Centres for research in particle therapy have a fixed treatment beam, so the patient must be brought to it, lying down, from any side and at small tilts. The patient must also be X-rayed in that same position. A group of such centres needs a ceiling-mounted robotic patient positioner with an imaging ring, for treatment and for its own experiments. It needs six a year.

The floor stays free for staff and for a camera that tracks marks on the couch and corrects its final position. Patients are frightened and can't get off by themselves: motion must be slow, and everything must hold if power fails. The X-ray source (21 kg) and flat detector (8.5 kg, field 410 x 410 mm) are already chosen. Surfaces are wiped daily. Power is 400 V three-phase, from a cabinet outside the room.

This is a premium product, but tooling must pay for itself over very few machines. The maker is a machine-building shop. It can't lay up fibre composites or heat-treat aluminium castings.

| Need | Target or limit |
|---|---|
| Patient | 200 kg, centred on the couch |
| Structural ceiling; couch top in treatment | 2,720 mm; 1,100 mm above the floor |
| Travel along the ceiling | at least 1,800 mm |
| Reach to the side of that line | at least 2,400 mm |
| Fixed ceiling unit | at most 3,700 x 1,350 mm, headroom 2,100 mm |
| Mass without patient | at most 3,500 kg |
| Couch | 530 mm wide, accessories every 140 mm, at least 1,800 mm long |
| Sag at the head end, uncorrected | at most 12 mm |
| Clear bore of the ring | at least 700 mm |
| Ring travel along the patient | at least 1,000 mm |
| Source and detector | turn independently, 430° each; full turn within 20 s |
| Speed with a patient | at most 100 mm/s and 6°/s |
| Force of the imaging unit on a trapped hand | at most 150 N above its normal load |

The designer's answer:

**What hangs from the ceiling**

I estimate the couch, its support and the ring at 310 kg, of which the ring is about 190. With the patient, the last joint carries 510 kg. An industrial arm of the usual 300 kg class is too weak, so the arm's castings and drives are our own design round bought reducers and motors.

At full stretch to the side, load and arm pull on the ceiling with about 23 kN m. That moment sizes the rail, the base and the shoulder.

**An elbowed arm on a rail**

One alternative is a telescopic column with level arms. With some 400 mm of overlap, its slides would take 23 / 0.4 = 57.5 kN, and tilting the couch would still need more joints. A six-axis arm lifts, turns and tilts with rotary joints only.

The shoulder stands 330 mm out from the upright axis. The upper arm is 1,150 mm long and the forearm 1,220. The upper arm stops 14° below level, so the reach is 330 + 1,150 cos 14° + 1,220 = 2,666 mm.

**Carrying a couch that a ring slides along**

The ring surrounds the couch, so the couch can only be held at its foot. With the wrist there too, the patient would load it with 200 x 9.81 x 1.0 = 2.0 kN m. The ring at the head end, about 1.73 m out, adds 3.2. The tilt joint gives 3.6.

A C-shaped bow therefore leads from the foot back under the couch to a flange 900 mm from the foot end. The same two loads now make about 1.7 kN m, and the ring passes through the bow's window. The price is a bow that bends. It is cast in A356, with 36 mm side walls and a hollow haunch at the corner, and the foundry does the T6 temper.

The couch is a sandwich 64 mm thick: bought carbon plates of 4 mm, foam, and milled aluminium edges that hold the slide rails. Bonding flat plates needs no lay-up. The patient's weight 500 mm past the bow's nose bends the skins by only about 0.5 mm at the tip, so most of the sag comes from the bow and from shear. Reflective targets underneath let the camera see it.

**The rail**

Two hollow beams, 150 x 250 x 10 mm, are welded under five ceiling plates with twenty M20 anchors, and five cross beams tie them. Guide seats and rack seat are milled after welding, since welding pulls the frame out of true.

The size 45 guides stand 970 mm apart, with blocks 840 mm apart along them. With the arm stretched diagonally, 16.3 kN m acts in each direction, and the worst block carries about 16.3 / 0.84 / 2 + 16.3 / 0.97 / 2 + 5 = 23 kN. Four hooks on the carriage reach 3 mm over the guide seats, to catch it if a guide fails.

The pinion has a radius of 40 mm: 10 N m x 25 x 0.9 / 0.04 = 5.6 kN, for about 2,000 kg of moving mass.

**Torque, joint by joint**

With a patient the joints turn at 1 rpm or less. There the reducers bear 2.25 times their rating at 15 rpm.

- A1 (upright) lifts nothing, and has 4.9 kN m to start and stop the arm.
- A2 (shoulder) needs about 17.5 kN m at full stretch, and about 1.3 more with the ring at an outward head end. The drive gives 15.75. A counterbalance cylinder adds 25 kN x 0.134 m = 3.35, so 19.1 in all. Tilting the couch outward as well, by the 15° that the controller allows at most with a patient, would add 0.9 and overload it, so with the ring out there the controller holds the reach to the brief's 2,400 mm. That takes off at least 510 x 9.81 x (2.666 - 2.4) = 1.3, and leaves 17.5 + 1.3 + 0.9 - 1.3 = 18.4. This is the tightest joint: its reserve of 0.7 rests on estimated weights, which must be checked before release. If they come out higher, it needs a stronger cylinder.
- A3 (elbow) needs about 9.4 kN m, or 10.3 with that tilt, and has 11. That 0.7 hangs on the same weights; more would need a larger reducer and motor.
- A4 and A5 need up to 1.7 kN m with the couch level. At 15° of tilt the load's height adds 510 x 9.81 x 0.7 x sin 15° = 0.9. They have 3.45 and 3.6.
- A6 needs 1.7 x sin 15° = 0.44 kN m and has 1.2.

The A4 and A5 motors sit behind the elbow and drive through two tubes, one inside the other. Out at the wrist they would add about 340 N m to the elbow. A5 ends in a bevel stage and two belts side by side, each able to hold the couch: 3,600 / 240 / 0.0306 = 490 N. Every motor has a spring-applied brake.

**Castings and covers at six a year**

Base, column, upper arm, fork and wrist head are sand-cast ductile iron. Patterns should pay at this volume, since the curved boxes would take many welds. The upper arm's waist, about 224 x 120 mm with a core of 180 x 84, sees 13.5 kN m and about 21 MPa, so stiffness governs. The forearm housing is A356, to take weight off shoulder and elbow. The faces for reducers and structural screws are milled.

The counterbalance pins take 32 kN at a lever of 43 mm, which makes 155 MPa in their 45 mm shanks. They are 42CrMo4, with hardened journals.

Large covers are ABS, vacuum-formed over one-sided tools and painted. Small covers with bosses and wells are sintered PA12, which needs no tool.

**Two rings in one**

A single ring would tie source and detector together. Instead each has its own aluminium ring on a thin four-point bearing, with its own belt drive. The bore is 770 mm.

The source and its arm are out of balance by about 210 N m, against 325 from the drive. The detector's drive gives 300. The slide's rack lies under one couch edge, out of the X-ray field. At 15° the ring pulls with 190 x 9.81 x sin 15° = 480 N, against 1,750.

**Cables through ten axes**

The cabinet plugs into a junction box on the rail. An energy chain follows the carriage, and the cables drop through A1's 86 mm bore. Under the upper arm's lid lie two reserves of slack, one for A2 and one for A3. A cloth sleeve crosses the elbow, a concertina hose the wrist, and rotary guides with 480° of travel feed source and detector.

**Building and servicing it**

The frame comes first, then the carriage. The arm goes on from base to wrist, followed by its covers and then the bow. Couch and ring are built on a bench, where shims set the slide blocks, and are then bolted on the bow. The bow's cable sleeve comes last. All covers but the detector's and the source's cable lid, which are bonded, come off with small screws, and give access to motors, boards and loom.

**Check against the brief**

- Patient 200 kg: to be tested, once the weights are checked. The shoulder has almost no reserve with the ring at an outward head end: 18.4 of 19.1 kN m at 2,400 mm of reach. At full stretch it is overloaded if the couch also tilts outward by 15°. Its peak of 17.5 kN m plus the cylinder covers that only briefly, so the controller bars it.
- Ceiling and couch height: met, 2,719 and 1,098 mm.
- Ceiling travel: met, 2,000 mm.
- Side reach: met, 2,666 mm at most, and about 2,460 with the couch at treatment height. With the ring at an outward head end it is held to 2,400.
- Ceiling unit: met, 3,290 mm long and about 1,210 over its screw heads, with 2,363 mm below its fixed casing. The moving hood hangs lower.
- Mass: met by estimate, 3,100 kg; to be weighed.
- Couch: met, 530 mm wide, pitch 140, 2,000 long. Index pieces stand out 2 mm a side.
- Sag: to be tested. I estimate 6 mm for couch and bow, and 10 with the ring at the head end; arm and rail add to that, and have 2 left. Their share must be worked out; a larger one needs a stiffer bow.
- Bore: met, 770 mm; the ring's cradle takes room only below the couch top.
- Ring travel: met, 1,120 mm, with the source turned aside to pass wrist and bow.
- Source and detector: partly missed. Each has 480° and takes 18 s a turn, but with the ring near the foot end, bow and wrist block the source's way under the couch. Question to the buyer: must it make full turns there too, or does part of a turn show enough?
- Speed with a patient: held by the controller; to be tested. It must slow A1 to A3 below 6°/s: at full stretch, A1 alone would make 2,666 x 0.105 = 280 mm/s.
- From any side: not shown. The wrist hose is worked out for 120° of A6 only; wider turns may need a longer one.
- Power failure: open. The brakes' holding torque isn't specified yet; A2's must hold (18,400 - 3,350) / 270 = 56 N m.
- Daily wiping: open. The gathered cloth sleeves and the concertina hose hold dirt, and need smooth, wipeable jackets.
- Hand force: missed as set. The ring's drivers stop only at 150 N above normal load, and run-on adds to that. They must trip earlier; to be tested.
- Cost: not costed; patterns and tools must be quoted before release.

Three trade-offs and one open hazard remain. The high torques hold only at about 1 rpm. The ring's front face can't come nearer the foot end than 524 mm, so it never parks clear of the couch. The aluminium edges shade X-rays at the sides. With the upper arm plumb, the elbow hangs 125 mm lower than in treatment and clears the floor by only about 40 mm, so the controller guards that zone. A foot could be crushed there, and no bumper fits under the cables' cloth sleeve, which hangs lowest. Where less than 120 mm is left, the usual safe gap for a foot, the arm may only creep, and only while someone who sees the elbow holds a button down. Its run-on must be tested, and the buyer must say whether the arm has to go there at all.

But for the tests that need a built machine, the open points above hold up the release of the model below, first of all the check of the weights on shoulder and elbow, and the buyer's answer on the source. The model has neither a stronger cylinder nor a clear way for the source under the couch near the foot end, should those prove necessary. Cabinet and controller aren't in it yet either.

design.py (build123d, millimetres) builds the pieces and their assembly, and ends with product, the parts list, where each made piece names the folder of its shop programs. Its other words: bodies: what moves as one, the first standing still; joins: how the copies of a body hold; joints: a tree, each at 0 in the pose drawn; stops: copies that meet at the end of a range; loops: pins that close a linkage; couples: gears, screws, belts and cables; cables: drawn only; order: each copy with the way it comes from, and how far; show: about six seconds of the product at work; stands: false if it is held, hung or bolted down; mounted: what a wall, door or bench holds; slings: cloth or cord fast to two bodies; carries: the load of its use; yearly: how many are made in a year; spec: the ratings, loads, sizes and flows of such a product; drives: what moves each axis; tools: tool points with their payload. Part 1 of 6:

FILE: design.py
"""Ceiling-mounted patient positioner: rail, six-axis arm, couch, and an imaging ring that slides along the couch."""
import math
from collections import namedtuple
from functools import cache

from build123d import *


# ---------------------------------------------------------------- axes
SHOULDER_Z = 1323  # A2 above the lowest point; the room's floor lies 164 under that
BASE_TO_SHOULDER, SHOULDER_OUT, UPPER_ARM, FOREARM, FOREARM_RISE, WRIST_TO_FLANGE = 645, 330, 1150, 1220, 40, 240
COUCH_ABOVE_WRIST, COUCH_TO_FLANGE, RING_ABOVE_COUCH = 638, 900, 231  # the flange lies 900 from the foot end
HEADING, LEAN, PITCH, COUCH_HEADING, RING_AT, DETECTOR_TURN = 201, 27, -2, -46, 907, -18

BASE = Pos(0, 0, SHOULDER_Z)  # each link's frame: x forward along the arm, y along A2, z up
COLUMN = BASE * Rot(0, 0, HEADING)
UPPER = COLUMN * Pos(SHOULDER_OUT, 0, 0) * Rot(0, -LEAN, 0)
FORE = UPPER * Pos(0, 0, -UPPER_ARM) * Rot(0, LEAN - PITCH, 0)
FORK = FORE * Pos(FOREARM, 0, FOREARM_RISE)
HEAD = FORK * Rot(0, PITCH, 0)
FLANGE = HEAD * Rot(0, 0, COUCH_HEADING - HEADING)
COUCH = FLANGE * Pos(-COUCH_TO_FLANGE, 0, COUCH_ABOVE_WRIST)  # top face, foot end; x toward the head
ON_COUCH = Pos(RING_AT, 0, RING_ABOVE_COUCH) * Rot(0, 90, 0)
RING = COUCH * ON_COUCH  # front face of the ring; z toward the head, x down
DETECTOR = RING * Rot(0, 0, DETECTOR_TURN)

TO_X, TO_Y, TO_Z = Rot(0, 90, 0), Rot(-90, 0, 0), Rot(0, 0, 0)  # these turn z to +x, +y, +z
FROM_X, FROM_Y, FROM_Z = Rot(0, -90, 0), Rot(90, 0, 0), Rot(180, 0, 0)  # and to -x, -y, -z
ALONG_X, HALF_TURN = TO_X * Rot(0, 0, 90), Rot(0, 0, 180)  # the first for sections (y, z)

# ---------------------------------------------------------------- sketches and features that many pieces share
PIPE, GLAND = 9.728, 25  # the threads R 1/8 and M25 x 1.5
THREAD_PITCH = {3: 0.5, 4: 0.7, 5: 0.8, 6: 1, 8: 1.25, 10: 1.5, 12: 1.75, 16: 2, 20: 2.5, 24: 3, PIPE: 0.907, GLAND: 1.5}
CLEARANCE = {3: 3.4, 4: 4.5, 5: 5.5, 6: 6.6, 8: 9, 10: 11, 12: 13.5, 16: 17.5, 20: 22, 24: 25}
COARSE = {5: 5.8, 6: 7, 8: 10}  # ISO 273 coarse, for screws that stand far apart
TAP_DRILL = {3: 2.5, 4: 3.3, 5: 4.2, 6: 5, 8: 6.8, 10: 8.5, 12: 10.2, 16: 14, 20: 17.5, 24: 21, PIPE: 8.8}
COUNTERBORE = {3: 6.5, 4: 8, 5: 10, 6: 11, 8: 15, 10: 18, 12: 20}
DRILL_POINT, LEAD_IN, PILOT_PLAY, GLUE_LINE, EDGE_BREAK = 0.3, 0.8, 0.06, 0.1, 0.3
SUNK_HEAD, SUNK_UNDER, SINK_OVER = 2.24, 0.2, 2.5  # ISO 10642: the head in diameters, how far it lies under the face, and the cone's height over it
WALL, DRAFT, CREASE, SEAM, SEAM_DEEP, HOSE_WALL = 5, 3, 5, 1, 0.8, 3.5  # covers, their seams, and hoses
STOCK, CAST_DRAFT, PARTING_STOCK, FACE_DRAFT = 3, 1.5, 5.8, 1.1  # sand castings; the last two on faces that the parting crosses

Bore = namedtuple("Bore", "at d depth kind")  # at: its mouth, z pointing out of the metal
Cut = namedtuple("Cut", "at area height")  # all that stands over this area of a floor is milled away


def sin(angle):
    return math.sin(math.radians(angle))


def cos(angle):
    return math.cos(math.radians(angle))


def tan(angle):
    return math.tan(math.radians(angle))


def polar(r, angle):
    return r * cos(angle), r * sin(angle)


def bolt_circle(at, d, count, start=0):
    return [at * Rot(0, 0, start + 360 * k / count) * Pos(d / 2, 0, 0) for k in range(count)]


def grid(at, xs, ys):
    return [at * Pos(x, y, 0) for x in xs for y in ys]


def row(first, pitch, count):
    return [first + pitch * k for k in range(count)]


def lower(places, by):
    return [p * Pos(0, 0, -by) for p in places]


def within(frame, places):
    return [frame * p for p in places]


def radial(r, angles, zs):
    """Places on a cylinder about z that look outward."""
    return [Rot(0, 0, a) * Pos(r, 0, z) * TO_X for a in angles for z in zs]


def bores(places, d, depth, kind="through"):
    """kind: through, blind (with the drill's point), reamed (also blind), flat (a counterbore), countersunk, tapped, tapped through."""
    return [Bore(p, d, depth, kind) for p in places]


def clear(places, size, depth, series=CLEARANCE):
    return bores(places, series[size], depth)


def counterbored(places, size, sink, depth):
    return bores(places, COUNTERBORE[size], sink, "flat") + clear(places, size, depth)


def countersunk(places, size, depth):
    return bores(places, CLEARANCE[size], depth, "countersunk")


def sink_diameter(bore):
    return next(SUNK_HEAD * size + 2 * SUNK_UNDER for size, d in CLEARANCE.items() if d == bore.d)


def tapped(places, size, depth):
    return bores(places, size, depth, "tapped")


def tapped_through(places, size, depth):
    return bores(places, size, depth, "tapped through")


def drilled_depth(bore):
    return bore.depth + 3 * THREAD_PITCH[bore.d] if bore.kind == "tapped" else bore.depth


def break_edges(builder, *levels):
    """Chamfers the edges that lie level at these heights, where a hand may meet them."""
    chamfer([e for e in builder.edges() for z in levels if all(abs((e @ t).Z - z) < 0.001 for t in (0, 0.5, 1))], EDGE_BREAK)


def drill(holes):
    """Cuts the holes out of the part that is being built."""
    tools = []
    for hole in holes:
        r, depth, over = hole.d / 2, hole.depth, 1.5
        profile = [(r, over), (r, -depth), (0, -depth)]
        if hole.kind == "tapped":
            core, deep = TAP_DRILL[hole.d] / 2, drilled_depth(hole)
            profile[2:] = [(core, -depth), (core, -deep), (0, -deep - 2 * DRILL_POINT * core)]
        elif hole.kind in ("blind", "reamed"):
            profile[2] = (0, -depth - DRILL_POINT * hole.d)
        elif hole.kind != "flat":
            profile[1:] = [(r, -depth - over), (0, -depth - over)]
        if hole.kind == "countersunk":
            rim = sink_diameter(hole) / 2
            profile[:1], over = [(rim + SINK_OVER, SINK_OVER), (r, r - rim)], SINK_OVER
        tools.append(turned([(0, over), *profile]).moved(hole.at))
    add(tools, mode=Mode.SUBTRACT)


def mill(cuts):
    """Takes the cuts out of the part that is being built."""
    for cut in cuts:
        extrude(cut.area.moved(cut.at), amount=cut.height, dir=Plane(cut.at).z_dir, mode=Mode.SUBTRACT)


def machined(blank, cuts, holes):
    """Takes a bar, or a casting with its core, mills it and drills it, in the part that is being built."""
    body, core = blank
    add(body)
    if core:
        add(core, mode=Mode.SUBTRACT)
    mill(cuts)
    drill(holes)


def corner_turns(corners):
    """For each corner: the ways in and out, the angle turned, and the unit bisector to the left."""
    points = [Vector(c[0], c[1]) for c in corners]
    ways = [(q - p).normalized() for p, q in zip(points, points[1:] + points[:1])]
    return [(a, b, math.atan2(a.cross(b).Z, a.dot(b)), Vector(-a.Y - b.Y, a.X + b.X).normalized()) for a, b in zip(ways[-1:] + ways, ways)]


def shrunk(corners, inset, keep_radii=False):
    """Corners (x, y) or (x, y, radius) with all sides moved in by inset."""
    turns, out = corner_turns(corners), []
    hand = math.copysign(1, sum(t[2] for t in turns))
    for (x, y, *radius), (_, _, turn, left) in zip(corners, turns):
        tip, r = Vector(x, y) + left * (hand * inset / math.cos(turn / 2)), sum(radius)
        out.append((tip.X, tip.Y, max(r - inset * math.copysign(1, turn * hand), 0) if r and not keep_radii else r))
    return out


def outline(corners, inset=0.0, keep_radii=False):
    """A face from corners (x, y) or (x, y, radius)."""
    corners, edges, ends = shrunk(corners, inset, keep_radii), [], []
    for (x, y, r), (come, go, turn, left) in zip(corners, corner_turns(corners)):
        tip, run = Vector(x, y), r * abs(math.tan(turn / 2))
        ends.append((tip - come * run, tip + left * math.copysign(r / math.cos(turn / 2) - r, turn), tip + go * run, run > 1e-6))
    for before, (start, middle, end, rounded) in zip(ends[-1:] + ends, ends):
        if (start - before[2]).length > 1e-6:
            edges.append(Edge.make_line(before[2], start))
        if rounded:
            edges.append(Edge.make_three_point_arc(start, middle, end))
    face = Face(Wire(edges))
    return face if face.normal_at().Z > 0 else -face


def rectangle(x0, x1, y0, y1, r=0):
    return [(x0, y0, r), (x1, y0, r), (x1, y1, r), (x0, y1, r)]


def mirrored(half):
    """Corners on the +y side, followed by their images on the other."""
    return [*half, *flipped(half)]


def flipped(corners):
    return [(c[0], -c[1], *c[2:]) for c in corners[::-1]]


def disc(r, x=0, y=0, hole=0):
    circles = [Wire.make_circle(v, Plane((x, y, 0))) for v in (r, hole) if v]
    return Face(circles[0], circles[1:])


def sector(inner, outer, half_angle, middle=0):
    """Part of a ring."""
    a, b = [[polar(r, middle + k * half_angle) for k in (-1, 0, 1)] for r in (outer, inner)]
    return Face(Wire([Edge.make_three_point_arc(*a), Edge.make_line(a[2], b[2]), Edge.make_three_point_arc(*b[::-1]), Edge.make_line(b[0], a[0])]))


def turned(profile):
    """A solid of revolution about z, from corners (r, z) or (r, z, radius)."""
    return Solid.revolve(outline(profile).moved(FROM_Y), 360, Axis.Z)


def spin(profile, at=TO_Z, mode=Mode.ADD):
    """Revolves corners (r, z) about the z of a frame, in the part that is being built."""
    revolve(outline(profile).moved(at * FROM_Y), Plane(at).location.z_axis, mode=mode)


def prism(area, z0, z1, at=TO_Z, mode=Mode.ADD):
    """Extrudes a face or a list of corners from z0 to z1 of a frame, in the part that is being built."""
    face = outline(area) if isinstance(area, list) else area
    extrude(face.moved(at * Pos(0, 0, z0)), amount=z1 - z0, dir=Plane(at).z_dir, mode=mode)


def block(x0, x1, y0, y1, z0, z1, r=0, at=TO_Z, mode=Mode.ADD):
    prism(rectangle(x0, x1, y0, y1, r), z0, z1, at, mode)


def tub(corners, depth, edge, wall=0.0, past=0.0, draft=DRAFT, floor=None, keep_radii=False, inset=0.0):
    """A drafted solid from z = 0 to depth with a rounded far edge; with wall, the room inside it, which starts past the rim.
    floor: corners (x, z, radius) of a floor that rises and falls along x."""
    rim, far = [outline(corners, inset + wall / cos(draft) + z * tan(draft), keep_radii).moved(Pos(0, 0, z)).outer_wire() for z in (-past, depth - wall + 5 * bool(floor))]
    with BuildPart() as body:
        add(Solid.make_loft([rim, far], ruled=True))
        if floor:
            prism(outline([*floor, (floor[-1][0], -past - 50), (floor[0][0], -past - 50)], wall), -1000, 1000, FROM_Y, Mode.INTERSECT)
        if edge > wall:
            roof = [f for f in body.faces() if f.normal_at().Z > 0.5]
            fillet([e for e in body.edges() if sum(any(e.is_same(g) for g in f.edges()) for f in roof) == 1], edge - wall)
    return body.part


def creases(body):
    """The sharp inside edges of a body."""
    faces, found = [(f, f.edges()) for f in body.faces()], []
    for edge in body.edges():
        normals = [f.normal_at(edge @ 0.5) for f, edges in faces if any(edge.is_same(e) for e in edges)]
        if len(normals) == 2 and normals[0].get_angle(normals[1]) > 5 and body.is_inside(edge @ 0.5 + (normals[0] - normals[1]).normalized() / 2 + (normals[0] + normals[1]).normalized() / 50):
            found.append(edge)
    return found


def cheeks(corners, left, right, edge=0, inset=0.0, draft=CAST_DRAFT):
    """A cast body on corners (x, z) that runs from the parting at y = 0 to -left and to right, with draft."""
    with BuildPart() as body:
        if left:
            add(tub(corners, left, edge, draft=draft, inset=inset).moved(FROM_Y))
        if right:
            add(tub(flipped(corners), right, edge, draft=draft, inset=inset).moved(TO_Y))
    return body.part


def boss(r, height, x=0, y=0, z=0):
    """A cast boss along z, with draft; a negative height hangs down."""
    return turned([(0, 0), (r, 0), (r - abs(height) * tan(CAST_DRAFT), height), (0, height)]).moved(Pos(x, y, z))


def on_wall(corners, k, along, height):
    """A place on a tub's flat wall from corner k to the next (they run anticlockwise): z looks outward, x up the wall."""
    start = Vector(*corners[k][:2])
    run = (Vector(*corners[(k + 1) % len(corners)][:2]) - start).normalized()
    out = Vector(run.Y, -run.X)
    up = Vector(0, 0, 1) - out * tan(DRAFT)
    return Location(Plane(start + run * along + up * height, up, out + Vector(0, 0, tan(DRAFT))))


def hose(points, ways, radius, pitch, cuff=20, sides=10, wall=HOSE_WALL):
    """A hose along a spline, with a straight cuff at each end; radius(k, angle) gives its outside at the k-th fold."""
    points, ways = [Vector(p) for p in points], [Vector(w).normalized() for w in ways]
    path = hose_path(points, ways, cuff)
    count = round(path.length / pitch)
    stations = [(points[0], ways[0]), *[(path.position_at(k / count), path.tangent_at(k / count)) for k in range(count + 1)], (points[-1], ways[1])]
    across, outer, inner = Plane((0, 0, 0), z_dir=ways[0]).x_dir, [], []
    for k, (point, way) in enumerate(stations):
        across = (across - way * across.dot(way)).normalized()
        at = Plane(point, across, way)
        fold = k if 1 < k <= count else 0
        for wires, inset in ((outer, 0), (inner, wall)):
            rim = [at.from_local_coords(polar(radius(fold, a) - inset, a)) for a in row(0, 360 / sides, sides)]
            wires.append(Wire([Edge.make_spline(rim, periodic=True, parameters=list(range(sides + 1)))]) if sides > 1 else Wire.make_circle(radius(fold, 0) - inset, at))
    skins = [Solid.make_loft(wires, ruled=True).faces() for wires in (outer, inner)]
    ends = [Face(a.outer_wire(), [b.outer_wire()]) for a, b in zip(*[faces.filter_by(GeomType.PLANE) for faces in skins])]
    return Solid(Shell([f for faces in skins for f in faces if f.geom_type != GeomType.PLANE] + ends)).fix()


def course(ends, *between):
    """A hose's points, and its ways at the two sockets that it joins."""
    return [point(ends[0]), *between, point(ends[1])], [way(ends[0], z=1), way(ends[1], z=-1)]


def hose_path(points, ways, cuff=20):
    return Edge.make_spline([Vector(points[0]) + Vector(ways[0]) * cuff, *map(Vector, points[1:-1]), Vector(points[-1]) - Vector(ways[1]) * cuff], [Vector(w) for w in ways], scale=False)


def point(frame, x=0, y=0, z=0):
    return list((frame * Pos(x, y, z)).position)


def way(frame, x=0, y=0, z=0):
    return list((frame * Pos(x, y, z)).position - frame.position)


# ---------------------------------------------------------------- bought parts that several joints share
CAP_HEAD = {3: (5.5, 2.5), 4: (7, 3), 5: (8.5, 4), 6: (10, 5), 8: (13, 6), 10: (16, 8), 12: (18, 10), 16: (24, 14), 24: (36, 19)}  # ISO 4762: diameter, key
BUTTON_HEAD = {3: (5.7, 2), 4: (7.6, 2.5), 5: (9.5, 3), 6: (10.5, 4), 8: (14, 5)}  # ISO 7380
TAPPING, TAPPING_HEAD, TAPPING_PILOT = 4.2, (8, 3.5), 3.2
SPACER_FLATS = {3: 5.5, 4: 7, 6: 13}
KEYS = {14: (5, 2), 19: (6, 2.5), 32: (10, 3), 38: (10, 3), 45: (8, 3)}  # DIN 6885: width, and height over the shaft; the last is a small one, for a tube
RUN, SOCKET_PLAY = 0.04, 0.02  # play of a running face, and of a keyed hub on its shaft


def hexagon(flats):
    return [polar(flats / 2 / cos(30), a) for a in range(0, 360, 60)]


@cache
def make_screw(kind, size, length):
    r, tip = size / 2, min(0.6, 0.12 * size)
    shank = [(r, 0), (r, tip - length), (r - tip, -length), (0, -length)]
    with BuildPart() as screw:
        if kind == "Set screw":
            high, key = 0, size / 2
            spin([(0, 0), *shank])
        elif kind == "Tapping screw":
            (d, high), key = TAPPING_HEAD, 2.5
            spin([(0, high), (d / 2, high, 1.8), (d / 2, 0), (r, 0), (r, 0.8 * size - length), (0.4, -length), (0, -length)])
        elif kind == "Countersunk screw":
            high, key, rim = 0, BUTTON_HEAD[size][1], SUNK_HEAD * size / 2
            spin([(0, 0), (rim, 0), (r, r - rim), *shank[1:]])
        elif kind == "Screw":
            (d, key), high = CAP_HEAD[size], size
            spin([(0, high), (d / 2 - 0.08 * size, high), (d / 2, 0.9 * high), (d / 2, 0), *shank])
        else:
            (d, key), high = BUTTON_HEAD[size], 0.55 * size
            spin([(0, high), (0.25 * d, high), (0.45 * d, 0.45 * high), (d / 2, 0.15 * high), (d / 2, 0), *shank])
        prism(hexagon(key), high - 0.4 * size, high, mode=Mode.SUBTRACT)
    return screw.part


def spacer_holes(size, length):
    return tapped([Pos(0, 0, length)], size, min(2.5 * size, length - 3))


@cache
def make_spacer(size, length):
    with BuildPart() as spacer:
        prism(hexagon(SPACER_FLATS[size]), 0, length)
        prism(disc(size / 2), -1.5 * size, 0)
        drill(spacer_holes(size, length))
    return spacer.part


def make_buffer(d, height, size, stud):
    with BuildPart() as buffer:
        spin([(0, height), (d / 2, height, d / 10), (d / 2, 0), (size / 2, 0), (size / 2, -stud), (0, -stud)])
    return buffer.part


def key(shaft, z0, z1, play=0.0, mode=Mode.ADD):
    """A round-ended parallel key toward +x; with play, its keyway."""
    wide, high = KEYS[shaft]
    block(-z1, -z0, -wide / 2 - play, wide / 2 + play, 0, shaft / 2 + high + 10 * play, 0 if play else wide / 2, TO_X, mode)


def socket(shaft, z0, z1):
    prism(disc((shaft + SOCKET_PLAY) / 2), z0, z1, mode=Mode.SUBTRACT)
    key(shaft, z0, z1, 0.02, Mode.SUBTRACT)


# Servo motors with brake and encoder. IEC flanges; z = 0 is the flange face, and the shaft points to +z.
Motor = namedtuple("Motor", "square length spigot circle screw flange shaft stub")
A1_MOTOR = Motor(155, 300, 130, 165, 10, 16, 32, 50)
A2_MOTOR = Motor(192, 340, 180, 215, 12, 20, 38, 58)
A3_MOTOR = Motor(192, 265, 180, 215, 12, 20, 32, 50)
WRIST_MOTOR = Motor(110, 250, 95, 115, 8, 12, 19, 56)
A6_MOTOR = Motor(90, 225, 80, 100, 6, 10, 19, 40)
SPIGOT = 3


def motor_screws(motor, at):
    """Where a motor that stands at this place is screwed on: its flange face, z toward the motor."""
    return bolt_circle(at * FROM_Z, motor.circle, 4, 45)


def rotor_profile(square, length, shaft, front, gap=0.0):
    """Shaft, magnet stack, brake disc and encoder; with a gap, the room in which they run."""
    r, journal, corners = shaft / 2, RUN * bool(gap), []
    for size, start, end in ((0.27, 0.12, 0.62), (0.33, 0.72, 0.75), (0.2, 0.88, 0.94)):
        z0, z1, out = gap - start * length, -gap - end * length, max(size * square, r + 3) + gap
        corners += [(r + journal, z0), (out, z0), (out, z1), (r + journal, z1)]
    return [(0, front), (r + journal, front), *corners[:-1], (0, corners[-1][1])]


def motor_body(square, length, shaft, start, at=TO_Z):
    """Winding, brake and encoder housings behind a flange, with the two plugs toward +y."""
    half, cut = square / 2, 0.35 * square
    prism(mirrored([(-half, half - cut), (cut - half, half), (half - cut, half), (half, half - cut)]), -0.68 * length, -start, at)
    spin([(0, -start), (0.46 * square, -start), (0.46 * square, -0.85 * length), (0.4 * square, -0.86 * length), (0.4 * square, -length, 4), (0, -length)], at)
    for plug in plugs(square, length, at):
        prism(disc(0.1 * square), -half, 0, plug)
    spin(rotor_profile(square, length, shaft, SPIGOT + 1, 0.5), at, Mode.SUBTRACT)


def plugs(square, length, at):
    """A motor's plugs for power and for its signals; z looks along the cable."""
    return [at * Pos(side * 0.16 * square, square / 2, -0.92 * length) * TO_Y for side in (1, -1)]


@cache
def make_stator(motor):
    half = motor.square / 2
    with BuildPart() as stator:
        block(-half, half, -half, half, -motor.flange, 0, motor.screw)
        spin([(0, 0), (motor.spigot / 2, 0), (motor.spigot / 2, SPIGOT - LEAD_IN), (motor.spigot / 2 - LEAD_IN, SPIGOT), (0, SPIGOT)])
        motor_body(motor.square, motor.length, motor.shaft, motor.flange)
        drill(clear(bolt_circle(TO_Z, motor.circle, 4, 45), motor.screw, motor.flange))
    return stator.part


@cache
def make_rotor(motor):
    with BuildPart() as rotor:
        spin(rotor_profile(motor.square, motor.length, motor.shaft, motor.stub))
        chamfer(rotor.edges().sort_by(Axis.Z)[-1], LEAD_IN)
        key(motor.shaft, motor.stub - 30, motor.stub - 3)
    return rotor.part


# Cycloidal reducers with their main bearings. z = 0 is the case's mounting face; the hub looks to +z.
# Their screws are class 12.9, so many that friction alone holds three times the torque with a patient aboard.
Bolts = namedtuple("Bolts", "circle size count")
Reducer = namedtuple("Reducer", "flange thick body back length hub pilot case_bolts hub_bolts bore offset motor")
A1_REDUCER = Reducer(495, 30, 420, 50, 130, 360, 200, Bolts(460, 12, 18), Bolts(280, 16, 12), 86, 125, A1_MOTOR)
A2_REDUCER = Reducer(420, 25, 340, 48, 117, 290, 150, Bolts(380, 12, 24), Bolts(210, 16, 20), 0, 0, A2_MOTOR)
A3_REDUCER = Reducer(325, 22, 260, 40, 76, 230, 120, Bolts(295, 12, 24), Bolts(170, 16, 16), 0, 0, None)
A4_REDUCER = Reducer(224, 16, 180, 18, 60, 160, 90, Bolts(204, 8, 24), Bolts(136, 10, 18), 30, 0, None)
A5_REDUCER = Reducer(224, 16, 180, 18, 60, 150, 70, Bolts(204, 8, 24), Bolts(116, 12, 14), 22, 0, None)
A6_REDUCER = Reducer(200, 16, 160, 24, 56, 130, 50, Bolts(180, 8, 10), Bolts(78, 10, 8), 0, 24, A6_MOTOR)
HUB_PILOT, DOWEL, DOWEL_OUT, INPUT_SHOULDER = 5, 6, 6, 2
DOWEL_SEAT, DOWEL_DEEP, DOWEL_SLOT = DOWEL + 0.05, DOWEL_OUT + 2, 9


def case_bolts(reducer, at):
    return bolt_circle(at, reducer.case_bolts.circle, reducer.case_bolts.count, 180 / reducer.case_bolts.count)


def hub_bolts(reducer, at):
    return bolt_circle(at, reducer.hub_bolts.circle, reducer.hub_bolts.count)


def dowel(reducer, at):
    return bolt_circle(at, (reducer.hub_bolts.circle + reducer.pilot) / 2, 1, 180 / reducer.hub_bolts.count)


def hub_face(reducer, at):
    return at * Pos(0, 0, reducer.length)


def dowel_hole(reducer, at):
    """The hole for the hub's dowel, in the link that the reducer at this place turns."""
    return bores([p * FROM_Z for p in dowel(reducer, hub_face(reducer, at))], DOWEL_SEAT, DOWEL_DEEP, "blind")


def dowel_slot(reducer, at):
    """A large hub's dowel stands in a radial slot: the pilot centres the link, and the dowel only clocks it."""
    floor = dowel(reducer, hub_face(reducer, at))[0] * Pos(0, 0, DOWEL_DEEP) * FROM_Z
    return Cut(floor, outline(rectangle(-DOWEL_SLOT / 2, DOWEL_SLOT / 2, -DOWEL_SEAT / 2, DOWEL_SEAT / 2, DOWEL_SEAT / 2)), DOWEL_DEEP + 1)


def case_seat(reducer, at, depth=None):
    """The tapped holes under a reducer's flange; aluminium takes deeper ones."""
    return tapped(case_bolts(reducer, at), reducer.case_bolts.size, depth or 2 * reducer.case_bolts.size)


def mastering_notch(r, z):
    """The axis is zeroed with a gauge that lies in the notches of case and hub."""
    prism([(r - 3, 0), (r + 1, 2), (r + 1, -2)], z - 4, z, mode=Mode.SUBTRACT)


def motor_seat(reducer, at=TO_Z):
    return at * Pos(reducer.offset, 0, -reducer.back)


def back_wall(reducer):
    return -reducer.back + (2.5 * reducer.motor.screw + 2 if reducer.motor else 6)


def input_radius(reducer):
    return reducer.motor.shaft / 2 + 7 if reducer.motor else 29


def input_neck(reducer):
    """The input's radius in the case's back wall. The A4 tube slides in its input, which a shoulder behind that wall keeps in place."""
    return input_radius(reducer) - INPUT_SHOULDER * (reducer is A4_REDUCER)


def hub_profile(reducer, gap=0.0):
    """The carrier, between the pin ring and the two main bearings."""
    r, race, z0, z1 = reducer.hub / 2 + RUN * bool(gap), (reducer.hub + reducer.body) / 4 + gap, back_wall(reducer) + 1 - 2 * gap, reducer.length
    steps = [z0 + (z1 - z0) * k for k in (0.1, 0.25, 0.65, 0.8)] if not gap else [c[1] + s * RUN for c, s in zip(hub_profile(reducer)[3:10:2], (-1, 1, -1, 1))]
    return [(0, z0), (r, z0), *[(v, z) for z, pair in zip(steps, ((r, race), (race, r)) * 2) for v in pair], (r, z1), (0, z1)]


def case_holes(reducer):
    return tapped(motor_screws(reducer.motor, motor_seat(reducer)), reducer.motor.screw, 2 * reducer.motor.screw) if reducer.motor else []


def hub_holes(reducer):
    return tapped(hub_bolts(reducer, hub_face(reducer, TO_Z)), reducer.hub_bolts.size, 2 * reducer.hub_bolts.size)


def make_reducer_case(reducer):
    r, rim, seat = reducer.body / 2, reducer.flange / 2, motor_seat(reducer)
    with BuildPart() as case:
        spin([(0, -reducer.back), (r - LEAD_IN, -reducer.back), (r, LEAD_IN - reducer.back), (r, 0), (rim, 0), (rim, reducer.thick), (r, reducer.thick), (r, reducer.length - 4), (0, reducer.length - 4)])
        spin(hub_profile(reducer, 0.5), mode=Mode.SUBTRACT)
        prism(disc(input_neck(reducer) + RUN), 0, 50, seat, Mode.SUBTRACT)
        if reducer.motor:
            prism(disc((reducer.motor.spigot + PILOT_PLAY) / 2), 0, SPIGOT + 1, seat, Mode.SUBTRACT)
        if reducer.bore:
            prism(disc(reducer.bore / 2), -reducer.back, 0, mode=Mode.SUBTRACT)
        mastering_notch(r, reducer.length - 4)
        drill(clear(case_bolts(reducer, Pos(0, 0, reducer.thick)), reducer.case_bolts.size, reducer.thick) + case_holes(reducer))
    return case.part


def make_reducer_hub(reducer):
    r, face, reach = reducer.pilot / 2, reducer.length, input_radius(reducer) + 0.5
    with BuildPart() as hub:
        spin(hub_profile(reducer))
        spin([(0, face), (r, face), (r, face + HUB_PILOT - LEAD_IN), (r - LEAD_IN, face + HUB_PILOT), (0, face + HUB_PILOT)])
        prism(disc(DOWEL / 2), 0, DOWEL_OUT, dowel(reducer, hub_face(reducer, TO_Z))[0])
        prism(disc(reducer.offset + reach, hole=max(reducer.offset - reach, 0)), -reducer.back, face / 2 + 0.5, mode=Mode.SUBTRACT)
        if reducer.bore:
            prism(disc(reducer.bore / 2), -reducer.back, face + HUB_PILOT, mode=Mode.SUBTRACT)
        mastering_notch(reducer.hub / 2, face)
        drill(hub_holes(reducer))
    return hub.part


def make_reducer_input(reducer):
    """The input gear of a reducer that carries its motor; z = 0 is the motor's flange."""
    with BuildPart() as gear:
        prism(disc(input_radius(reducer)), SPIGOT + 2, reducer.back + reducer.length / 2)
        socket(reducer.motor.shaft, 0, reducer.motor.stub)
    return gear.part


# Right-angle gearbox, 60 mm cube. z = 0 is its mounting face, and the output points to +z; on a gearmotor the motor lies along +x.
CUBE, CUBE_SCREWS, CUBE_SPIGOT, CUBE_SHAFT, CUBE_STUB, SMALL_MOTOR = 60, 24, 40, 14, 42, 150
CUBE_CENTRE = Pos(0, 0, -CUBE / 2)
SMALL_ROTOR_AT = CUBE_CENTRE * Pos(CUBE / 2, 0, 0) * FROM_X * Rot(0, 0, 90)


def cube_screws(at):
    return grid(at * FROM_Z, (-CUBE_SCREWS, CUBE_SCREWS), (-CUBE_SCREWS, CUBE_SCREWS))


def bevel_wheel(shaft, reach, gap=0.0):
    """A bevel wheel about z that looks at the origin, and its shaft."""
    r, cone = shaft / 2 + RUN * bool(gap), 0.3 - gap
    return [(0, 11 - gap), (11 - gap - cone, 11 - gap), (18 - cone, 18), (18 - cone, 21 + gap), (r, 21 + gap), (r, reach), (0, reach)]


GEARMOTOR_HOLES, SLIDE_DRIVE_HOLES = clear(lower(cube_screws(TO_Z), -CUBE), 5, CUBE), tapped([p * FROM_Z for p in cube_screws(TO_Z)], 5, 12)


def make_gearmotor_case(holes, rotor_at=SMALL_ROTOR_AT):
    half = CUBE / 2
    with BuildPart() as case:
        block(-half, half, -half, half, -CUBE, 0, 3)
        spin([(0, 0), (CUBE_SPIGOT / 2, 0), (CUBE_SPIGOT / 2, SPIGOT - LEAD_IN), (CUBE_SPIGOT / 2 - LEAD_IN, SPIGOT), (0, SPIGOT)])
        motor_body(CUBE, SMALL_MOTOR, 12, 0, rotor_at)
        spin(bevel_wheel(CUBE_SHAFT, CUBE, 0.5), CUBE_CENTRE, Mode.SUBTRACT)
        spin(bevel_wheel(12, half, 0.5), CUBE_CENTRE * TO_X, Mode.SUBTRACT)
        drill(holes)
    return case.part


@cache
def make_gearmotor_rotor():
    with BuildPart() as rotor:
        spin([(r, CUBE / 2 - z) for r, z in bevel_wheel(12, CUBE / 2)[:-2]] + rotor_profile(CUBE, SMALL_MOTOR, 12, 0)[2:], SMALL_ROTOR_AT)
    return rotor.part


@cache
def make_gearbox_output(stub=CUBE_STUB):
    with BuildPart() as shaft:
        spin(bevel_wheel(CUBE_SHAFT, CUBE / 2 + stub), CUBE_CENTRE)
        chamfer(shaft.edges().sort_by(Axis.Z)[-1], LEAD_IN)
        key(CUBE_SHAFT, stub - PULLEY_KEY, stub - 2)
    return shaft.part


# Endless toothed belts with carbon cords, and their pulleys: HTD 8M, 10 wide, side by side in lanes.
# Couch tilt and X-ray source each hang on two belts, and either bears eight times the standing load alone.
BELT_PITCH, BELT_WIDE, BELT_LANE, BELT_BACK, BELT_LAND = 8, 10, 11, 1.5, 0.69
GROOVE_R, GROOVE_DEEP, GROOVE_FLARE = 2.6, 3.5, 12
PULLEY_TEETH, PULLEY_HUB, PULLEY_KEY, PULLEY_RIM = 24, 11, 36, 1
PULLEY_HOLE = Pos(0, 0, PULLEY_HUB / 2) * TO_X
PULLEY_SCREW, PULLEY_HOLES = PULLEY_HOLE * Pos(0, 0, CUBE_SHAFT / 2 + KEYS[CUBE_SHAFT][1] + 6), tapped_through([PULLEY_HOLE * Pos(0, 0, 17)], 5, 8)


def pitch_radius(teeth):
    return teeth * BELT_PITCH / (2 * math.pi)


def groove_centre(teeth):
    """The radius on which the round roots of a wheel's grooves have their centres."""
    return pitch_radius(teeth) - BELT_LAND - GROOVE_DEEP + GROOVE_R


def belt_grooves(teeth):
    """A wheel's grooves: each has a round root and flanks that open outward. One lies on +x."""
    centre = Vector(groove_centre(teeth), 0)
    foot = centre + Vector(polar(GROOVE_R, 90 + GROOVE_FLARE))
    mouth = foot + Vector(polar(GROOVE_R, GROOVE_FLARE))
    a, b, root = Vector(mouth.X, -mouth.Y), Vector(foot.X, -foot.Y), centre - Vector(GROOVE_R, 0)
    groove = Face(Wire([Edge.make_line(b, a), Edge.make_line(a, mouth), Edge.make_line(mouth, foot), Edge.make_three_point_arc(foot, root, b)]))
    return Sketch([groove.rotate(Axis.Z, turn) for turn in row(0, 360 / teeth, teeth)])


def belt_wheel(teeth):
    return (disc(pitch_radius(teeth) - BELT_LAND) - belt_grooves(teeth)).face()


def pulley_long(lanes):
    return PULLEY_HUB + lanes * BELT_LANE + 2 * PULLEY_RIM


def belt_planes(pulley_at, lanes):
    """How far along z the belts on a pulley lie."""
    return [(pulley_at * Pos(0, 0, PULLEY_HUB + PULLEY_RIM + (k + 0.5) * BELT_LANE)).position.Z for k in range(lanes)]


def make_pulley(lanes):
    rim, z, long = pitch_radius(PULLEY_TEETH) + 2.5, PULLEY_HUB, pulley_long(lanes)
    with BuildPart() as pulley:
        prism(belt_wheel(PULLEY_TEETH), z, long)
        spin([(0, 0), (17, 0), (17, z), (rim, z), (rim, z + PULLEY_RIM), (0, z + PULLEY_RIM)])
        prism(disc(rim), long - PULLEY_RIM, long)
        socket(CUBE_SHAFT, 0, long)
        drill(PULLEY_HOLES)
    return pulley.part


# Tensioning roller on an eccentric hub: it is turned by the pin hole, then clamped. Its origin is the roller's axis, on the face where it stands.
IDLER_R, IDLER_HUB, IDLER_Z, IDLER_THROW, IDLER_SINK = 40, 17, (1.5, 25), 4, 7
IDLER_FOOT = Pos(IDLER_THROW, 0, 0)
IDLER_SCREW = IDLER_FOOT * Pos(0, 0, IDLER_Z[1] - IDLER_SINK)


def idler_hub_profile(play=0.0):
    r, race = IDLER_HUB + play, IDLER_HUB + 3 + play
    return [(0, 0), (r, 0), (r, 6 - play), (race, 6 - play), (race, 20 + play), (r, 20 + play), (r, IDLER_Z[1]), (0, IDLER_Z[1])]


def make_idler_hub():
    with BuildPart() as hub:
        spin(idler_hub_profile())
        drill(counterbored(lower([IDLER_SCREW], -IDLER_SINK), 6, IDLER_SINK, IDLER_Z[1]) + bores([Pos(-2 * IDLER_THROW, 0, IDLER_Z[1])], 4, 5, "blind"))
    return hub.part


def make_idler_roller(section):
    """A plain one runs on a belt's back, a toothed one inside it."""
    with BuildPart() as roller:
        prism(section, *IDLER_Z)
        spin(idler_hub_profile(RUN), mode=Mode.SUBTRACT)
    return roller.part


def toothed(teeth, x=0, y=0):
    """A wheel in a belt's way: its centre and its pitch radius."""
    return Vector(x, y), pitch_radius(teeth)


def on_its_back(x, y):
    return Vector(x, y), -IDLER_R - BELT_BACK - 0.01


def belt_line(wheels, out=0.0):
    """The line round wheels that are listed anticlockwise, so far outside the cords."""
    spans = [(b - a, r - s) for (a, r), (b, s) in zip(wheels, wheels[1:] + wheels[:1])]
    normals, arcs = [math.degrees(math.atan2(d.Y, d.X) - math.acos(step / d.length)) for d, step in spans], []
    for (centre, r), come, go in zip(wheels, normals[-1:] + normals, normals):
        wrap = (go - come) % 360 - 360 * (r < 0)
        arcs.append([centre + Vector(polar(r + out, come + k * wrap / 2)) for k in range(3)])
    return Wire([edge for a, b in zip(arcs, arcs[1:] + arcs[:1]) for edge in (Edge.make_three_point_arc(*a), Edge.make_line(a[2], b[0]))])


def make_belt(wheels):
    with BuildPart() as belt:
        prism(Face(belt_line(wheels, BELT_BACK), [belt_line(wheels, 0.01 - BELT_LAND)]), -BELT_WIDE / 2, BELT_WIDE / 2)
    return belt.part


def make_bearing_ring(bore, outside, wide, inner):
    """The inner ring with its balls, or the outer ring, of a thin four-point bearing."""
    r, middle, ball = (bore if inner else outside) / 2, (bore + outside) / 4, (outside - bore) / 8
    land, edge = middle + ball * (-0.6 if inner else 0.6), min(LEAD_IN, wide / 20)
    inset = r + math.copysign(edge, land - r)
    with BuildPart() as ring:
        spin([(land, 0), (inset, 0), (r, edge), (r, wide - edge), (inset, wide), (land, wide)])
        revolve(disc(ball + RUN * (not inner), middle, wide / 2).moved(FROM_Y), Axis.Z, mode=Mode.ADD if inner else Mode.SUBTRACT)
    return ring.part


def make_bush(bore, outside, long, lip=0):
    """A rubber bushing for cables."""
    with BuildPart() as bush:
        prism(disc(outside / 2, hole=bore / 2), -long, 0)
        if lip:
            prism(disc(outside / 2 + lip, hole=bore / 2), 0, lip)
    return bush.part


# Angled ring terminal of the earth wire, under a screw of its own
LUG_T, LUG_BARREL = 1.5, Pos(12, 0, 10)


def make_earth_lug():
    x, _, high = LUG_BARREL.position
    with BuildPart() as lug:
        block(-6, x + 6, -6, 6, 0, LUG_T, 6)
        prism(disc(4.5, x), LUG_T, high)
        drill(clear([Pos(0, 0, LUG_T)], 6, LUG_T))
    return lug.part


# Involute teeth, 20 degrees
BACKLASH = 0.1


def spur_outline(module, teeth):
    """A tooth stands on +x."""
    pitch = module * teeth / 2
    base, root, tip, run = pitch * cos(20), pitch - 1.25 * module, pitch + module, 1.25 * module / tan(20)
    involute = lambda r: math.degrees(math.sqrt((r / base) ** 2 - 1) - math.acos(base / r))
    half = lambda r: 90 / teeth - math.degrees(BACKLASH / 2 / pitch) + involute(pitch) - involute(r)
    corner = lambda u: module * (0.22 + 0.11 * u / run) + BACKLASH / 2  # half the width of the hob's rounded tip
    start, edges = math.hypot(root, run), []
    foot = [(math.hypot(root, u), 180 / teeth - math.degrees(math.atan(u / root) - (u - corner(u)) / pitch)) for u in row(0, run / 4, 4)]
    flank = [(r, half(r)) for r in row(start, (tip - start) / 4, 5)]
    for turn in row(0, 360 / teeth, teeth):
        for side in (-1, 1):
            edges += [Edge.make_spline([polar(r, turn + side * a) for r, a in curve]) for curve in (foot + flank[:1], flank)]
        for r, first, last in ((tip, -half(tip), half(tip)), (root, foot[0][1], 360 / teeth - foot[0][1])):
            edges.append(Edge.make_three_point_arc(*[polar(r, turn + a) for a in (first, (first + last) / 2, last)]))
    return Face(Wire(edges))


def rack_outline(module, teeth, back):
    """Corners (x, height over the pitch line); the rack starts and ends in the middle of a tooth."""
    pitch, gap = math.pi * module, lambda h: math.pi * module / 4 + BACKLASH / 2 + h * tan(20)
    flanks = [(x + s * gap(h), h) for x in row(pitch / 2, pitch, teeth) for s, h in ((-1, module), (-1, -1.25 * module), (1, -1.25 * module), (1, module))]
    return [(0, -back), (0, module), *flanks, (teeth * pitch, module), (teeth * pitch, -back)]


# The two boards, for the arm's encoders and for the ring, share their outline: one inlet and six fused ports
BOARD_SIZE, BOARD_T, BOARD_UP = (100, 60), 1.6, 10
BOARD_SCREWS, BOARD_PORTS, BOARD_INLET = grid(TO_Z, (-45, 45), (-25, 25)), grid(TO_Z, (-27, -3, 21), (-20, 20)), Pos(42, 0, 0)


def make_board():
    with BuildPart() as board:
        block(-BOARD_SIZE[0] / 2, BOARD_SIZE[0] / 2, -BOARD_SIZE[1] / 2, BOARD_SIZE[1] / 2, 0, BOARD_T)
        drill(bores(lower(BOARD_SCREWS, -BOARD_T), 3.2, BOARD_T))
    return board.part


# Seam straps lie inside two covers; x runs across the seam, and z = 0 is the covers' outside
STRAP_T, STRAP_HALF = 13, 10
Strap = namedtuple("Strap", "bend screws wall", defaults=[WALL])
HOOD_STRAP, ARM_STRAP, SEAM_STRAP = Strap(0, (-20, 20)), Strap(DRAFT, (-40, -14, 14)), Strap(2 * DRAFT, (-46, -18, 18))


def strap_screws(strap, at):
    return [at * Rot(0, strap.bend * (x > 0), 0) * Pos(x, 0, 0) for x in strap.screws]


def cover_holes(places, wall=WALL):
    return bores(places, 4.5, wall)


def make_strap(strap):
    x0, x1, low = strap.screws[0] - STRAP_HALF, strap.screws[-1] + STRAP_HALF, -strap.wall - STRAP_T
    knee, drop = -strap.wall * tan(strap.bend / 2), x1 * tan(strap.bend) + strap.wall / cos(strap.bend)
    with BuildPart() as body:
        prism([(x0, low), (x1, low), (x1, -drop), *[(knee, -strap.wall)] * bool(strap.bend), (x0, -strap.wall)], -STRAP_HALF, STRAP_HALF, FROM_Y)
        drill(bores(strap_screws(strap, TO_Z), TAPPING_PILOT, strap.wall + STRAP_T))
    return body.part


# The spigot on which a cable sleeve is clamped. z = 0 is the face of its tab; the tube lies along +x.
SLEEVE_BORE, SLEEVE_TAB, SLEEVE_TUBE = 70, 6, (25, 105)
SLEEVE_SCREWS = grid(Pos(0, 0, SLEEVE_TAB), (-28, 5), (0,))
SLEEVE_MOUTH = Pos(SLEEVE_TUBE[1] - 20, 0, SLEEVE_BORE / 2) * TO_X


def make_sleeve_spigot():
    r = SLEEVE_BORE / 2
    with BuildPart() as spigot:
        block(-40, SLEEVE_TUBE[0] + 20, -16, 16, 0, SLEEVE_TAB, 6)
        spin([(0, SLEEVE_TUBE[0]), (r, SLEEVE_TUBE[0]), (r, SLEEVE_TUBE[1] - 1), (r - 1, SLEEVE_TUBE[1]), (0, SLEEVE_TUBE[1])], Pos(0, 0, r) * TO_X)
        prism(disc(r - 4), *SLEEVE_TUBE, Pos(0, 0, r) * TO_X, Mode.SUBTRACT)
        drill(clear(SLEEVE_SCREWS, 6, SLEEVE_TAB))
    return spigot.part


def gathered(full, folds, neck=8):
    """The outside of a cloth sleeve that is gathered along its cables."""
    return lambda k, angle: SLEEVE_BORE / 2 + HOSE_WALL + 0.05 if k == 0 else full + folds * (0.6 * (-1) ** k + 0.4 * sin(2 * angle + 137 * k)) - neck * (k == 2)


# ---------------------------------------------------------------- the skin: each cover's outer body; with a wall, the room inside it
DECK, PLATE_T, TRAY_T = SHOULDER_Z + 876, 40, 2  # the top of the carriage plate
CARRIAGE_Y, CARRIAGE_HALF, CARRIAGE_Z = (-460, 555), 528, (DECK - PLATE_T, DECK)
HOOD_TOP, HOOD_DEPTH, HOOD_DRAFT, HOOD_HALF, HOOD_Y, HOOD_RIM = CARRIAGE_Z[0] - TRAY_T, 485, 9, 478, (-432, 528), 28
HOOD_MID, HOOD_LONG = sum(HOOD_Y) / 2, (HOOD_Y[1] - HOOD_Y[0]) / 2


@cache
def hood_body(wall=0.0, past=0.0):
    with BuildPart() as body:
        add(tub(rectangle(-HOOD_HALF, HOOD_HALF, -HOOD_LONG, HOOD_LONG, 100 - wall), HOOD_DEPTH, 14, wall, 0, HOOD_DRAFT, keep_radii=True))
        block(-HOOD_HALF - HOOD_RIM - past, HOOD_HALF + HOOD_RIM + past, -HOOD_LONG - HOOD_RIM - past, HOOD_LONG + HOOD_RIM + past, -past, WALL - wall)
        fillet(creases(body.part), CREASE + wall)
    return body.part


COLUMN_SEAM, COLUMN_FAR, COLUMN_NEAR, COLUMN_TOP = 2, 400, 415, 332
COLUMN_OUTLINE = [(680, COLUMN_TOP, 70), (-320, COLUMN_TOP, 70), (-115, -215, 110), (680, -345, 320)]  # (x, z) at the seam
COLUMN_LEFT_AT = Pos(0, COLUMN_SEAM - SEAM / 2, 0) * FROM_Y
COLUMN_RIGHT_AT = Pos(0, COLUMN_SEAM + SEAM / 2, 0) * TO_Y
COLUMN_RIGHT_OUTLINE = flipped([*COLUMN_OUTLINE[:2], (-75, -322, 60), (680, -322, 60)])  # its lower end is trimmed off


@cache
def column_left_body(wall=0.0, past=0.0):
    return tub(COLUMN_OUTLINE, COLUMN_FAR + COLUMN_LEFT_AT.position.Y, 45, wall, past)


@cache
def column_right_body(wall=0.0, past=0.0):
    return tub(COLUMN_RIGHT_OUTLINE, COLUMN_NEAR - COLUMN_RIGHT_AT.position.Y, 30, wall, past)


LID_SEAM, LID_FACE, BEAM_INNER, DRUM_EDGE, ELBOW_EDGE = 323, 398, 138, 11, 96
SHOULDER_R, DRUM_R, ELBOW_R, BEAM_HALF, BEAM_END = 252, 300, 235, 165, 1288
KEYHOLE = [(-285, -SHOULDER_R, 248), (285, -SHOULDER_R, 248), (BEAM_HALF, 720, 1500), (BEAM_HALF, BEAM_END, 45), (0, BEAM_END + 8, 300), (-BEAM_HALF, BEAM_END, 45), (-BEAM_HALF, 720, 1500)]  # (x, distance below A2)
ARM = UPPER * TO_Y  # the upper arm's own frame: x forward, y down the arm, z along A2
LID_AT, DIMPLE_AT = Pos(0, 0, LID_SEAM + SEAM / 2), Rot(0, 0, 18) * Pos(300, 0, 105) * Rot(0, -8, 0) * FROM_X
DIMPLE, DIMPLE_DEEP, DIMPLE_DRAFT = [(-60, -175, 45), (-60, 215, 45), (135, -15, 60)], 44, 35  # a three-cornered hollow in the shoulder drum


@cache
def lid_body(wall=0.0, past=0.0):
    return tub(KEYHOLE, LID_FACE - LID_AT.position.Z, 20, wall, past)

@cache
def upper_arm_body(wall=0.0, past=0.0, dimple=False):
    """The half in front of the arm's middle plane: beam, shoulder drum and elbow disc."""
    top, draft = LID_SEAM - SEAM / 2 + past, tan(DRAFT)
    with BuildPart() as body:
        prism(outline(KEYHOLE, wall), BEAM_INNER - 20, top)
        prism([(-50, BEAM_INNER + wall - 50 * draft), (400, BEAM_INNER + wall + 400 * draft), (400, 500), (-50, 500)], -1500, 400, FROM_Y, Mode.INTERSECT)
        block(-50, 400, -400, 1500, 0, 500, mode=Mode.INTERSECT)
        inner_face = body.faces().filter_by(lambda f: f.normal_at().Z < -0.9)[0]
        fillet([e for e in inner_face.edges() if e.center().X > -45], 40 - wall)
        slope = (DRUM_R - SHOULDER_R + 6) / (LID_SEAM - 15 - DRUM_EDGE)
        add(turned([(0, DRUM_EDGE - past), (DRUM_R - wall + slope * past, DRUM_EDGE - past), (SHOULDER_R - 6 - wall, LID_SEAM - 15), (0, LID_SEAM - 15)]))
        with BuildPart() as elbow:
            profile = outline([(-50, 50), (ELBOW_R, 50), (ELBOW_R, 165, 35), (120, 215), (-50, 215)], wall) & outline(rectangle(0, 400, 0, 400))
            revolve(profile.face().moved(Pos(0, UPPER_ARM, 0) * FROM_Y), Axis((0, UPPER_ARM, 0), (0, 0, 1)))
            block(-400, 400, 800, 1500, 0, 300, at=Pos(0, 0, ELBOW_EDGE + wall) * Rot(0, -DRAFT, 0), mode=Mode.INTERSECT)
            fillet(elbow.faces().sort_by(Axis.Z)[0].edges(), 10 - wall)
        block(SEAM / 2 - past, 400, -400, 1500, -100, 500, mode=Mode.INTERSECT)
        fillet(creases(body.part), CREASE + wall)
        if dimple:
            add(tub(DIMPLE, DIMPLE_DEEP, 6, -wall, 5, DIMPLE_DRAFT).moved(DIMPLE_AT), mode=Mode.SUBTRACT)
            fillet(body.edges(Select.NEW), 12 - wall)
    return body.part


NOSE_X, FOREARM_SEAM, JOG_X = 930, (-85, 35), (490, 610)  # the seam steps up toward the wrist
FOREARM_PLAN = [(1100, -142, 90), (1100, 142, 90), (JOG_X[1], 142, 400), (JOG_X[0], 121, 400), (290, 90, 500), (-480, 90, 110), (-480, -250, 130), (-200, -362, 300), (190, -362, 260), (JOG_X[0], -207, 400), (JOG_X[1], -142, 200)]
FOREARM_TOP = [(-600, 255), (130, 255, 1200), (650, 188, 2000), (1200, 188)]
FOREARM_BOTTOM = [(-600, -208), (545, -208, 110), (675, -122, 110), (1200, -116)]
FOREARM_UPPER_AT = Pos(0, 0, FOREARM_SEAM[0] + SEAM / 2)
FOREARM_LOWER_AT = Pos(0, 0, FOREARM_SEAM[1] - SEAM / 2) * FROM_Z


def forearm_plan(way):
    """The rim of the upper (1) or lower (-1) half: wider where it will be trimmed back, so that the two meet flush."""
    gain = (FOREARM_SEAM[1] - FOREARM_SEAM[0]) * tan(DRAFT)
    corners = [wide if (c[0] > sum(JOG_X) / 2) == (way > 0) else c for c, wide in zip(FOREARM_PLAN, shrunk(FOREARM_PLAN, -gain))]
    return corners if way > 0 else flipped(corners)


@cache
def forearm_body(way, wall=0.0, past=0.0):
    rim, floor = (FOREARM_UPPER_AT, FOREARM_TOP) if way > 0 else (FOREARM_LOWER_AT, FOREARM_BOTTOM)
    floor = [(c[0], way * (c[1] - rim.position.Z), *c[2:]) for c in floor]
    return tub(forearm_plan(way), max(c[1] for c in floor), 60 if way > 0 else 50, wall, past, floor=floor)


WRIST_R, WRIST_TOP, WRIST_Y, WRIST_WALL, PRINT_WALL = 131, 159, (-107, 205), 4, 3
WRIST_OUTLINE = [(-WRIST_R, WRIST_TOP, 24), (-WRIST_R, -WRIST_R, WRIST_R), (WRIST_R, -WRIST_R, WRIST_R), (WRIST_R, WRIST_TOP, 24)]  # (x, z)


@cache
def wrist_body(wall=0.0):
    with BuildPart() as body:
        prism(outline(WRIST_OUTLINE, wall), -WRIST_Y[1] - 10, -WRIST_Y[0] - wall, FROM_Y)
        add(Solid.make_cylinder(700 - wall, 600, Plane((0, WRIST_Y[1] - 700, -300))), mode=Mode.INTERSECT)  # the crown of the side
        fillet(body.faces().sort_by(Axis.Y)[-1].edges(), 22 - wall)
        fillet(body.faces().sort_by(Axis.Y)[0].edges(), 12 - wall)
    return body.part


# ---------------------------------------------------------------- ceiling rail, in the room's frame
RAIL_Y, FASCIA_X, FASCIA_Z, FASCIA_LIP, FASCIA_T = (-1500, 1790), 600, (DECK, DECK + 337), 540, 3
RAIL_MID, RAIL_HALF, RAIL_TRAVEL = sum(RAIL_Y) / 2, (RAIL_Y[1] - RAIL_Y[0]) / 2, (-900, 1100)
RAIL = Pos(0, RAIL_MID, 0)
SIDES = [RAIL, RAIL * Rot(0, 0, 180)]  # the two sides are alike, and so are the two ends
WELD_STOCK = 2  # milled off the seats of guides and guide blocks once frame and carriage are welded
GUIDE_X, GUIDE_WIDE, GUIDE_HIGH, BLOCK_Z, SEAT_X, SEAT_T = 485, 45, 38, DECK - WELD_STOCK, (415, 555), 18
SEAT_Z, GUIDE_PITCH = BLOCK_Z + 70, 105  # profile rail guide size 45, with high blocks
BEAM_X, BEAM_Z, BEAM_WALL, FRAME_HALF = (447, FASCIA_X - FASCIA_T), (SEAT_Z + SEAT_T, SEAT_Z + SEAT_T + 250), 10, RAIL_HALF - 100
CROSS_SIZE, CROSS_Y, CEILING_T, END_T = (100, 140, 8), row(-1380, 690, 5), 20, 12
FASCIA_SCREWS = grid(Pos(FASCIA_X, 0, DECK + 105) * TO_X, (0,), row(-1470, 140, 22))
GUIDE_SCREWS = grid(Pos(GUIDE_X, 0, SEAT_Z - GUIDE_HIGH) * FROM_Z, (0,), row(-14.5 * GUIDE_PITCH, GUIDE_PITCH, 30))
BEAM_EARTH = Pos(BEAM_X[0], 220, DECK + 250) * FROM_X
BEAM_HOLES = tapped_through(lower(FASCIA_SCREWS, FASCIA_T), 8, BEAM_WALL) + tapped_through([BEAM_EARTH], 6, BEAM_WALL)
SEAT_HOLES = tapped_through(lower([p for p in GUIDE_SCREWS if p.position.Y > 0], GUIDE_HIGH), 12, SEAT_T)
ANCHOR_HOLES = bores(grid(Pos(0, 0, CEILING_T), (-380, 380), (-110, 110)), 22, CEILING_T)  # M20 ceiling anchors


def box_section(x0, x1, y0, y1, wall):
    corners = rectangle(x0, x1, y0, y1, 1.5 * wall)
    return Face(outline(corners).outer_wire(), [outline(corners, wall).outer_wire()])


def make_rail_beam():
    with BuildPart() as beam:
        prism(box_section(*BEAM_X, *BEAM_Z, BEAM_WALL), -FRAME_HALF, FRAME_HALF, FROM_Y)
        drill(BEAM_HOLES)
    return beam.part


SEAT_HALVES = [Pos(GUIDE_X, 0, 0) * Rot(0, 0, turn) * Pos(-GUIDE_X, 0, 0) for turn in (0, 180)]  # each seat is two lengths of bar
SEAT_GROOVE = GUIDE_WIDE + 0.4  # the first guide is set straight in its groove with a dial gauge, and the second by the carriage
SEAT_CUTS = [Cut(Pos(GUIDE_X, FRAME_HALF / 2, SEAT_Z) * FROM_Z, outline(rectangle(-SEAT_GROOVE / 2, SEAT_GROOVE / 2, -FRAME_HALF / 2 - 20, FRAME_HALF / 2 + 20)), WELD_STOCK)]


def seat_bar():
    with BuildPart() as bar:
        block(*SEAT_X, SEAM / 2, FRAME_HALF, SEAT_Z - WELD_STOCK, BEAM_Z[0])
    return bar.part


def make_guide_seat():
    with BuildPart() as seat:
        machined((seat_bar(), None), SEAT_CUTS, SEAT_HOLES)
    return seat.part


def make_cross_beam():
    wide, high, wall = CROSS_SIZE
    with BuildPart() as beam:
        prism(box_section(-high / 2, high / 2, -wide / 2, wide / 2, wall), -BEAM_X[0], BEAM_X[0], TO_X)
    return beam.part


def make_ceiling_plate():
    with BuildPart() as plate:
        block(-580, 580, -150, 150, 0, CEILING_T, 10)
        drill(ANCHOR_HOLES)
    return plate.part


APRON_HALF, APRON_Z, APRON_T, SLAT, APRON_TUBE, APRON_BAR = 560, DECK + 7, 2, 25, (76.1, 4), 3
APRON_TURN = (FRAME_HALF + END_T + APRON_TUBE[0] / 2, APRON_Z + APRON_T + APRON_TUBE[0] / 2)  # y and z of the tube round which the apron turns up
ROLLER_Z, ROLLER_SIZE, SPOOL_R, FULL_R = DECK + 292, 88, 20, 42  # the full spool holds 2,100 of apron
SPOOL_Y = FRAME_HALF + END_T + ROLLER_SIZE / 2
END_INSIDE = Pos(0, FRAME_HALF, 0) * FROM_Y  # x across the rail, y up, z toward the carriage
BUFFER_SIZE, BUFFER_AT, STOP_SIZE = (75, 50, 12, 12), END_INSIDE * Pos(0, DECK + 77, 0), (180, 60, 100)
SWITCH_HALF, SWITCH_LONG, SWITCH_EYE, SWITCH_GAP = 15, 90, 75, 4  # it sees the side of the stop block 25 before the buffer does; its range is 8
SWITCH_AT = BUFFER_AT * Pos(STOP_SIZE[0] / 2 + SWITCH_GAP + SWITCH_HALF, 0, 0)
SWITCH_SCREWS = bolt_circle(SWITCH_AT, 40, 2, 90)
ROLLER_SCREWS = grid(END_INSIDE, (-400, -130, 130, 400), (ROLLER_Z + 37,))
END_HOLES = tapped_through([BUFFER_AT], 12, END_T) + tapped_through(SWITCH_SCREWS, 5, END_T) + clear(ROLLER_SCREWS, 6, END_T, COARSE)
ROLLER_HOLES = tapped(lower(ROLLER_SCREWS, END_T), 6, 9)


def make_end_plate():
    with BuildPart() as plate:
        block(-590, 590, DECK + 37, BEAM_Z[1], -END_T, 0, 5, END_INSIDE)
        drill(END_HOLES)
    return plate.part


def make_apron_tube():
    with BuildPart() as tube:
        prism(disc(APRON_TUBE[0] / 2, hole=APRON_TUBE[0] / 2 - APRON_TUBE[1]), -APRON_HALF, APRON_HALF, TO_X)
    return tube.part


def make_apron_roller():
    half, run = ROLLER_SIZE / 2, APRON_TURN[0] + APRON_TUBE[0] / 2
    with BuildPart() as roller:
        prism(rectangle(SPOOL_Y - half, SPOOL_Y + half, ROLLER_Z - half, ROLLER_Z + half), -APRON_HALF - 10, APRON_HALF + 10, ALONG_X)
        prism(disc(FULL_R, SPOOL_Y, ROLLER_Z, SPOOL_R - 0.02), -APRON_HALF - 1, APRON_HALF + 1, ALONG_X, Mode.SUBTRACT)
        prism(rectangle(run - 6, run + APRON_T + 4, ROLLER_Z - half, ROLLER_Z - 10), -APRON_HALF - 1, APRON_HALF + 1, ALONG_X, Mode.SUBTRACT)
        drill(ROLLER_HOLES)
    return roller.part


def apron_screws(start):
    """Through the apron's end bar into the carriage plate's edge, which lies this far from the middle of the rail."""
    return grid(Pos(0, start + APRON_BAR, DECK - 9) * TO_Y, row(-450, 150, 7), (0,))


def make_apron(start):
    (y, z), r = APRON_TURN, APRON_TUBE[0] / 2
    joints = [(y - s, APRON_Z) for s in range(0, int(y - start) - SLAT, SLAT)] + [(y + r + APRON_T, h) for h in row(z, SLAT, 9)]
    with BuildPart() as apron:
        prism([(start, APRON_Z), (y + r + APRON_T, APRON_Z, r + APRON_T), (y + r + APRON_T, ROLLER_Z), (y + r, ROLLER_Z), (y + r, z - r, r), (start, z - r)], -APRON_HALF, APRON_HALF, ALONG_X)
        prism(disc(y + r + APRON_T - SPOOL_Y, SPOOL_Y, ROLLER_Z, SPOOL_R), -APRON_HALF, APRON_HALF, ALONG_X)
        for a, b in joints:
            prism([(a - 1, b), (a, b - 1), (a + 1, b), (a, b + 1)], -APRON_HALF, APRON_HALF, ALONG_X, Mode.SUBTRACT)
        block(-500, 500, start, start + APRON_BAR, DECK - 17, APRON_Z)
        drill(clear(apron_screws(start), 6, APRON_BAR))
    return apron.part


APRON_STARTS = (CARRIAGE_Y[1] - RAIL_MID, RAIL_MID - CARRIAGE_Y[0])


def make_limit_switch():
    with BuildPart() as switch:
        block(-SWITCH_HALF, SWITCH_HALF, -28, 28, 0, 6, 4)
        block(-SWITCH_HALF, SWITCH_HALF, -14, 14, 6, SWITCH_LONG, 3)
        prism(disc(10), SWITCH_HALF - 0.5, SWITCH_HALF, Pos(0, 0, SWITCH_EYE) * FROM_X, Mode.SUBTRACT)
        drill(clear(bolt_circle(Pos(0, 0, 6), 40, 2, 90), 5, 6))
    return switch.part
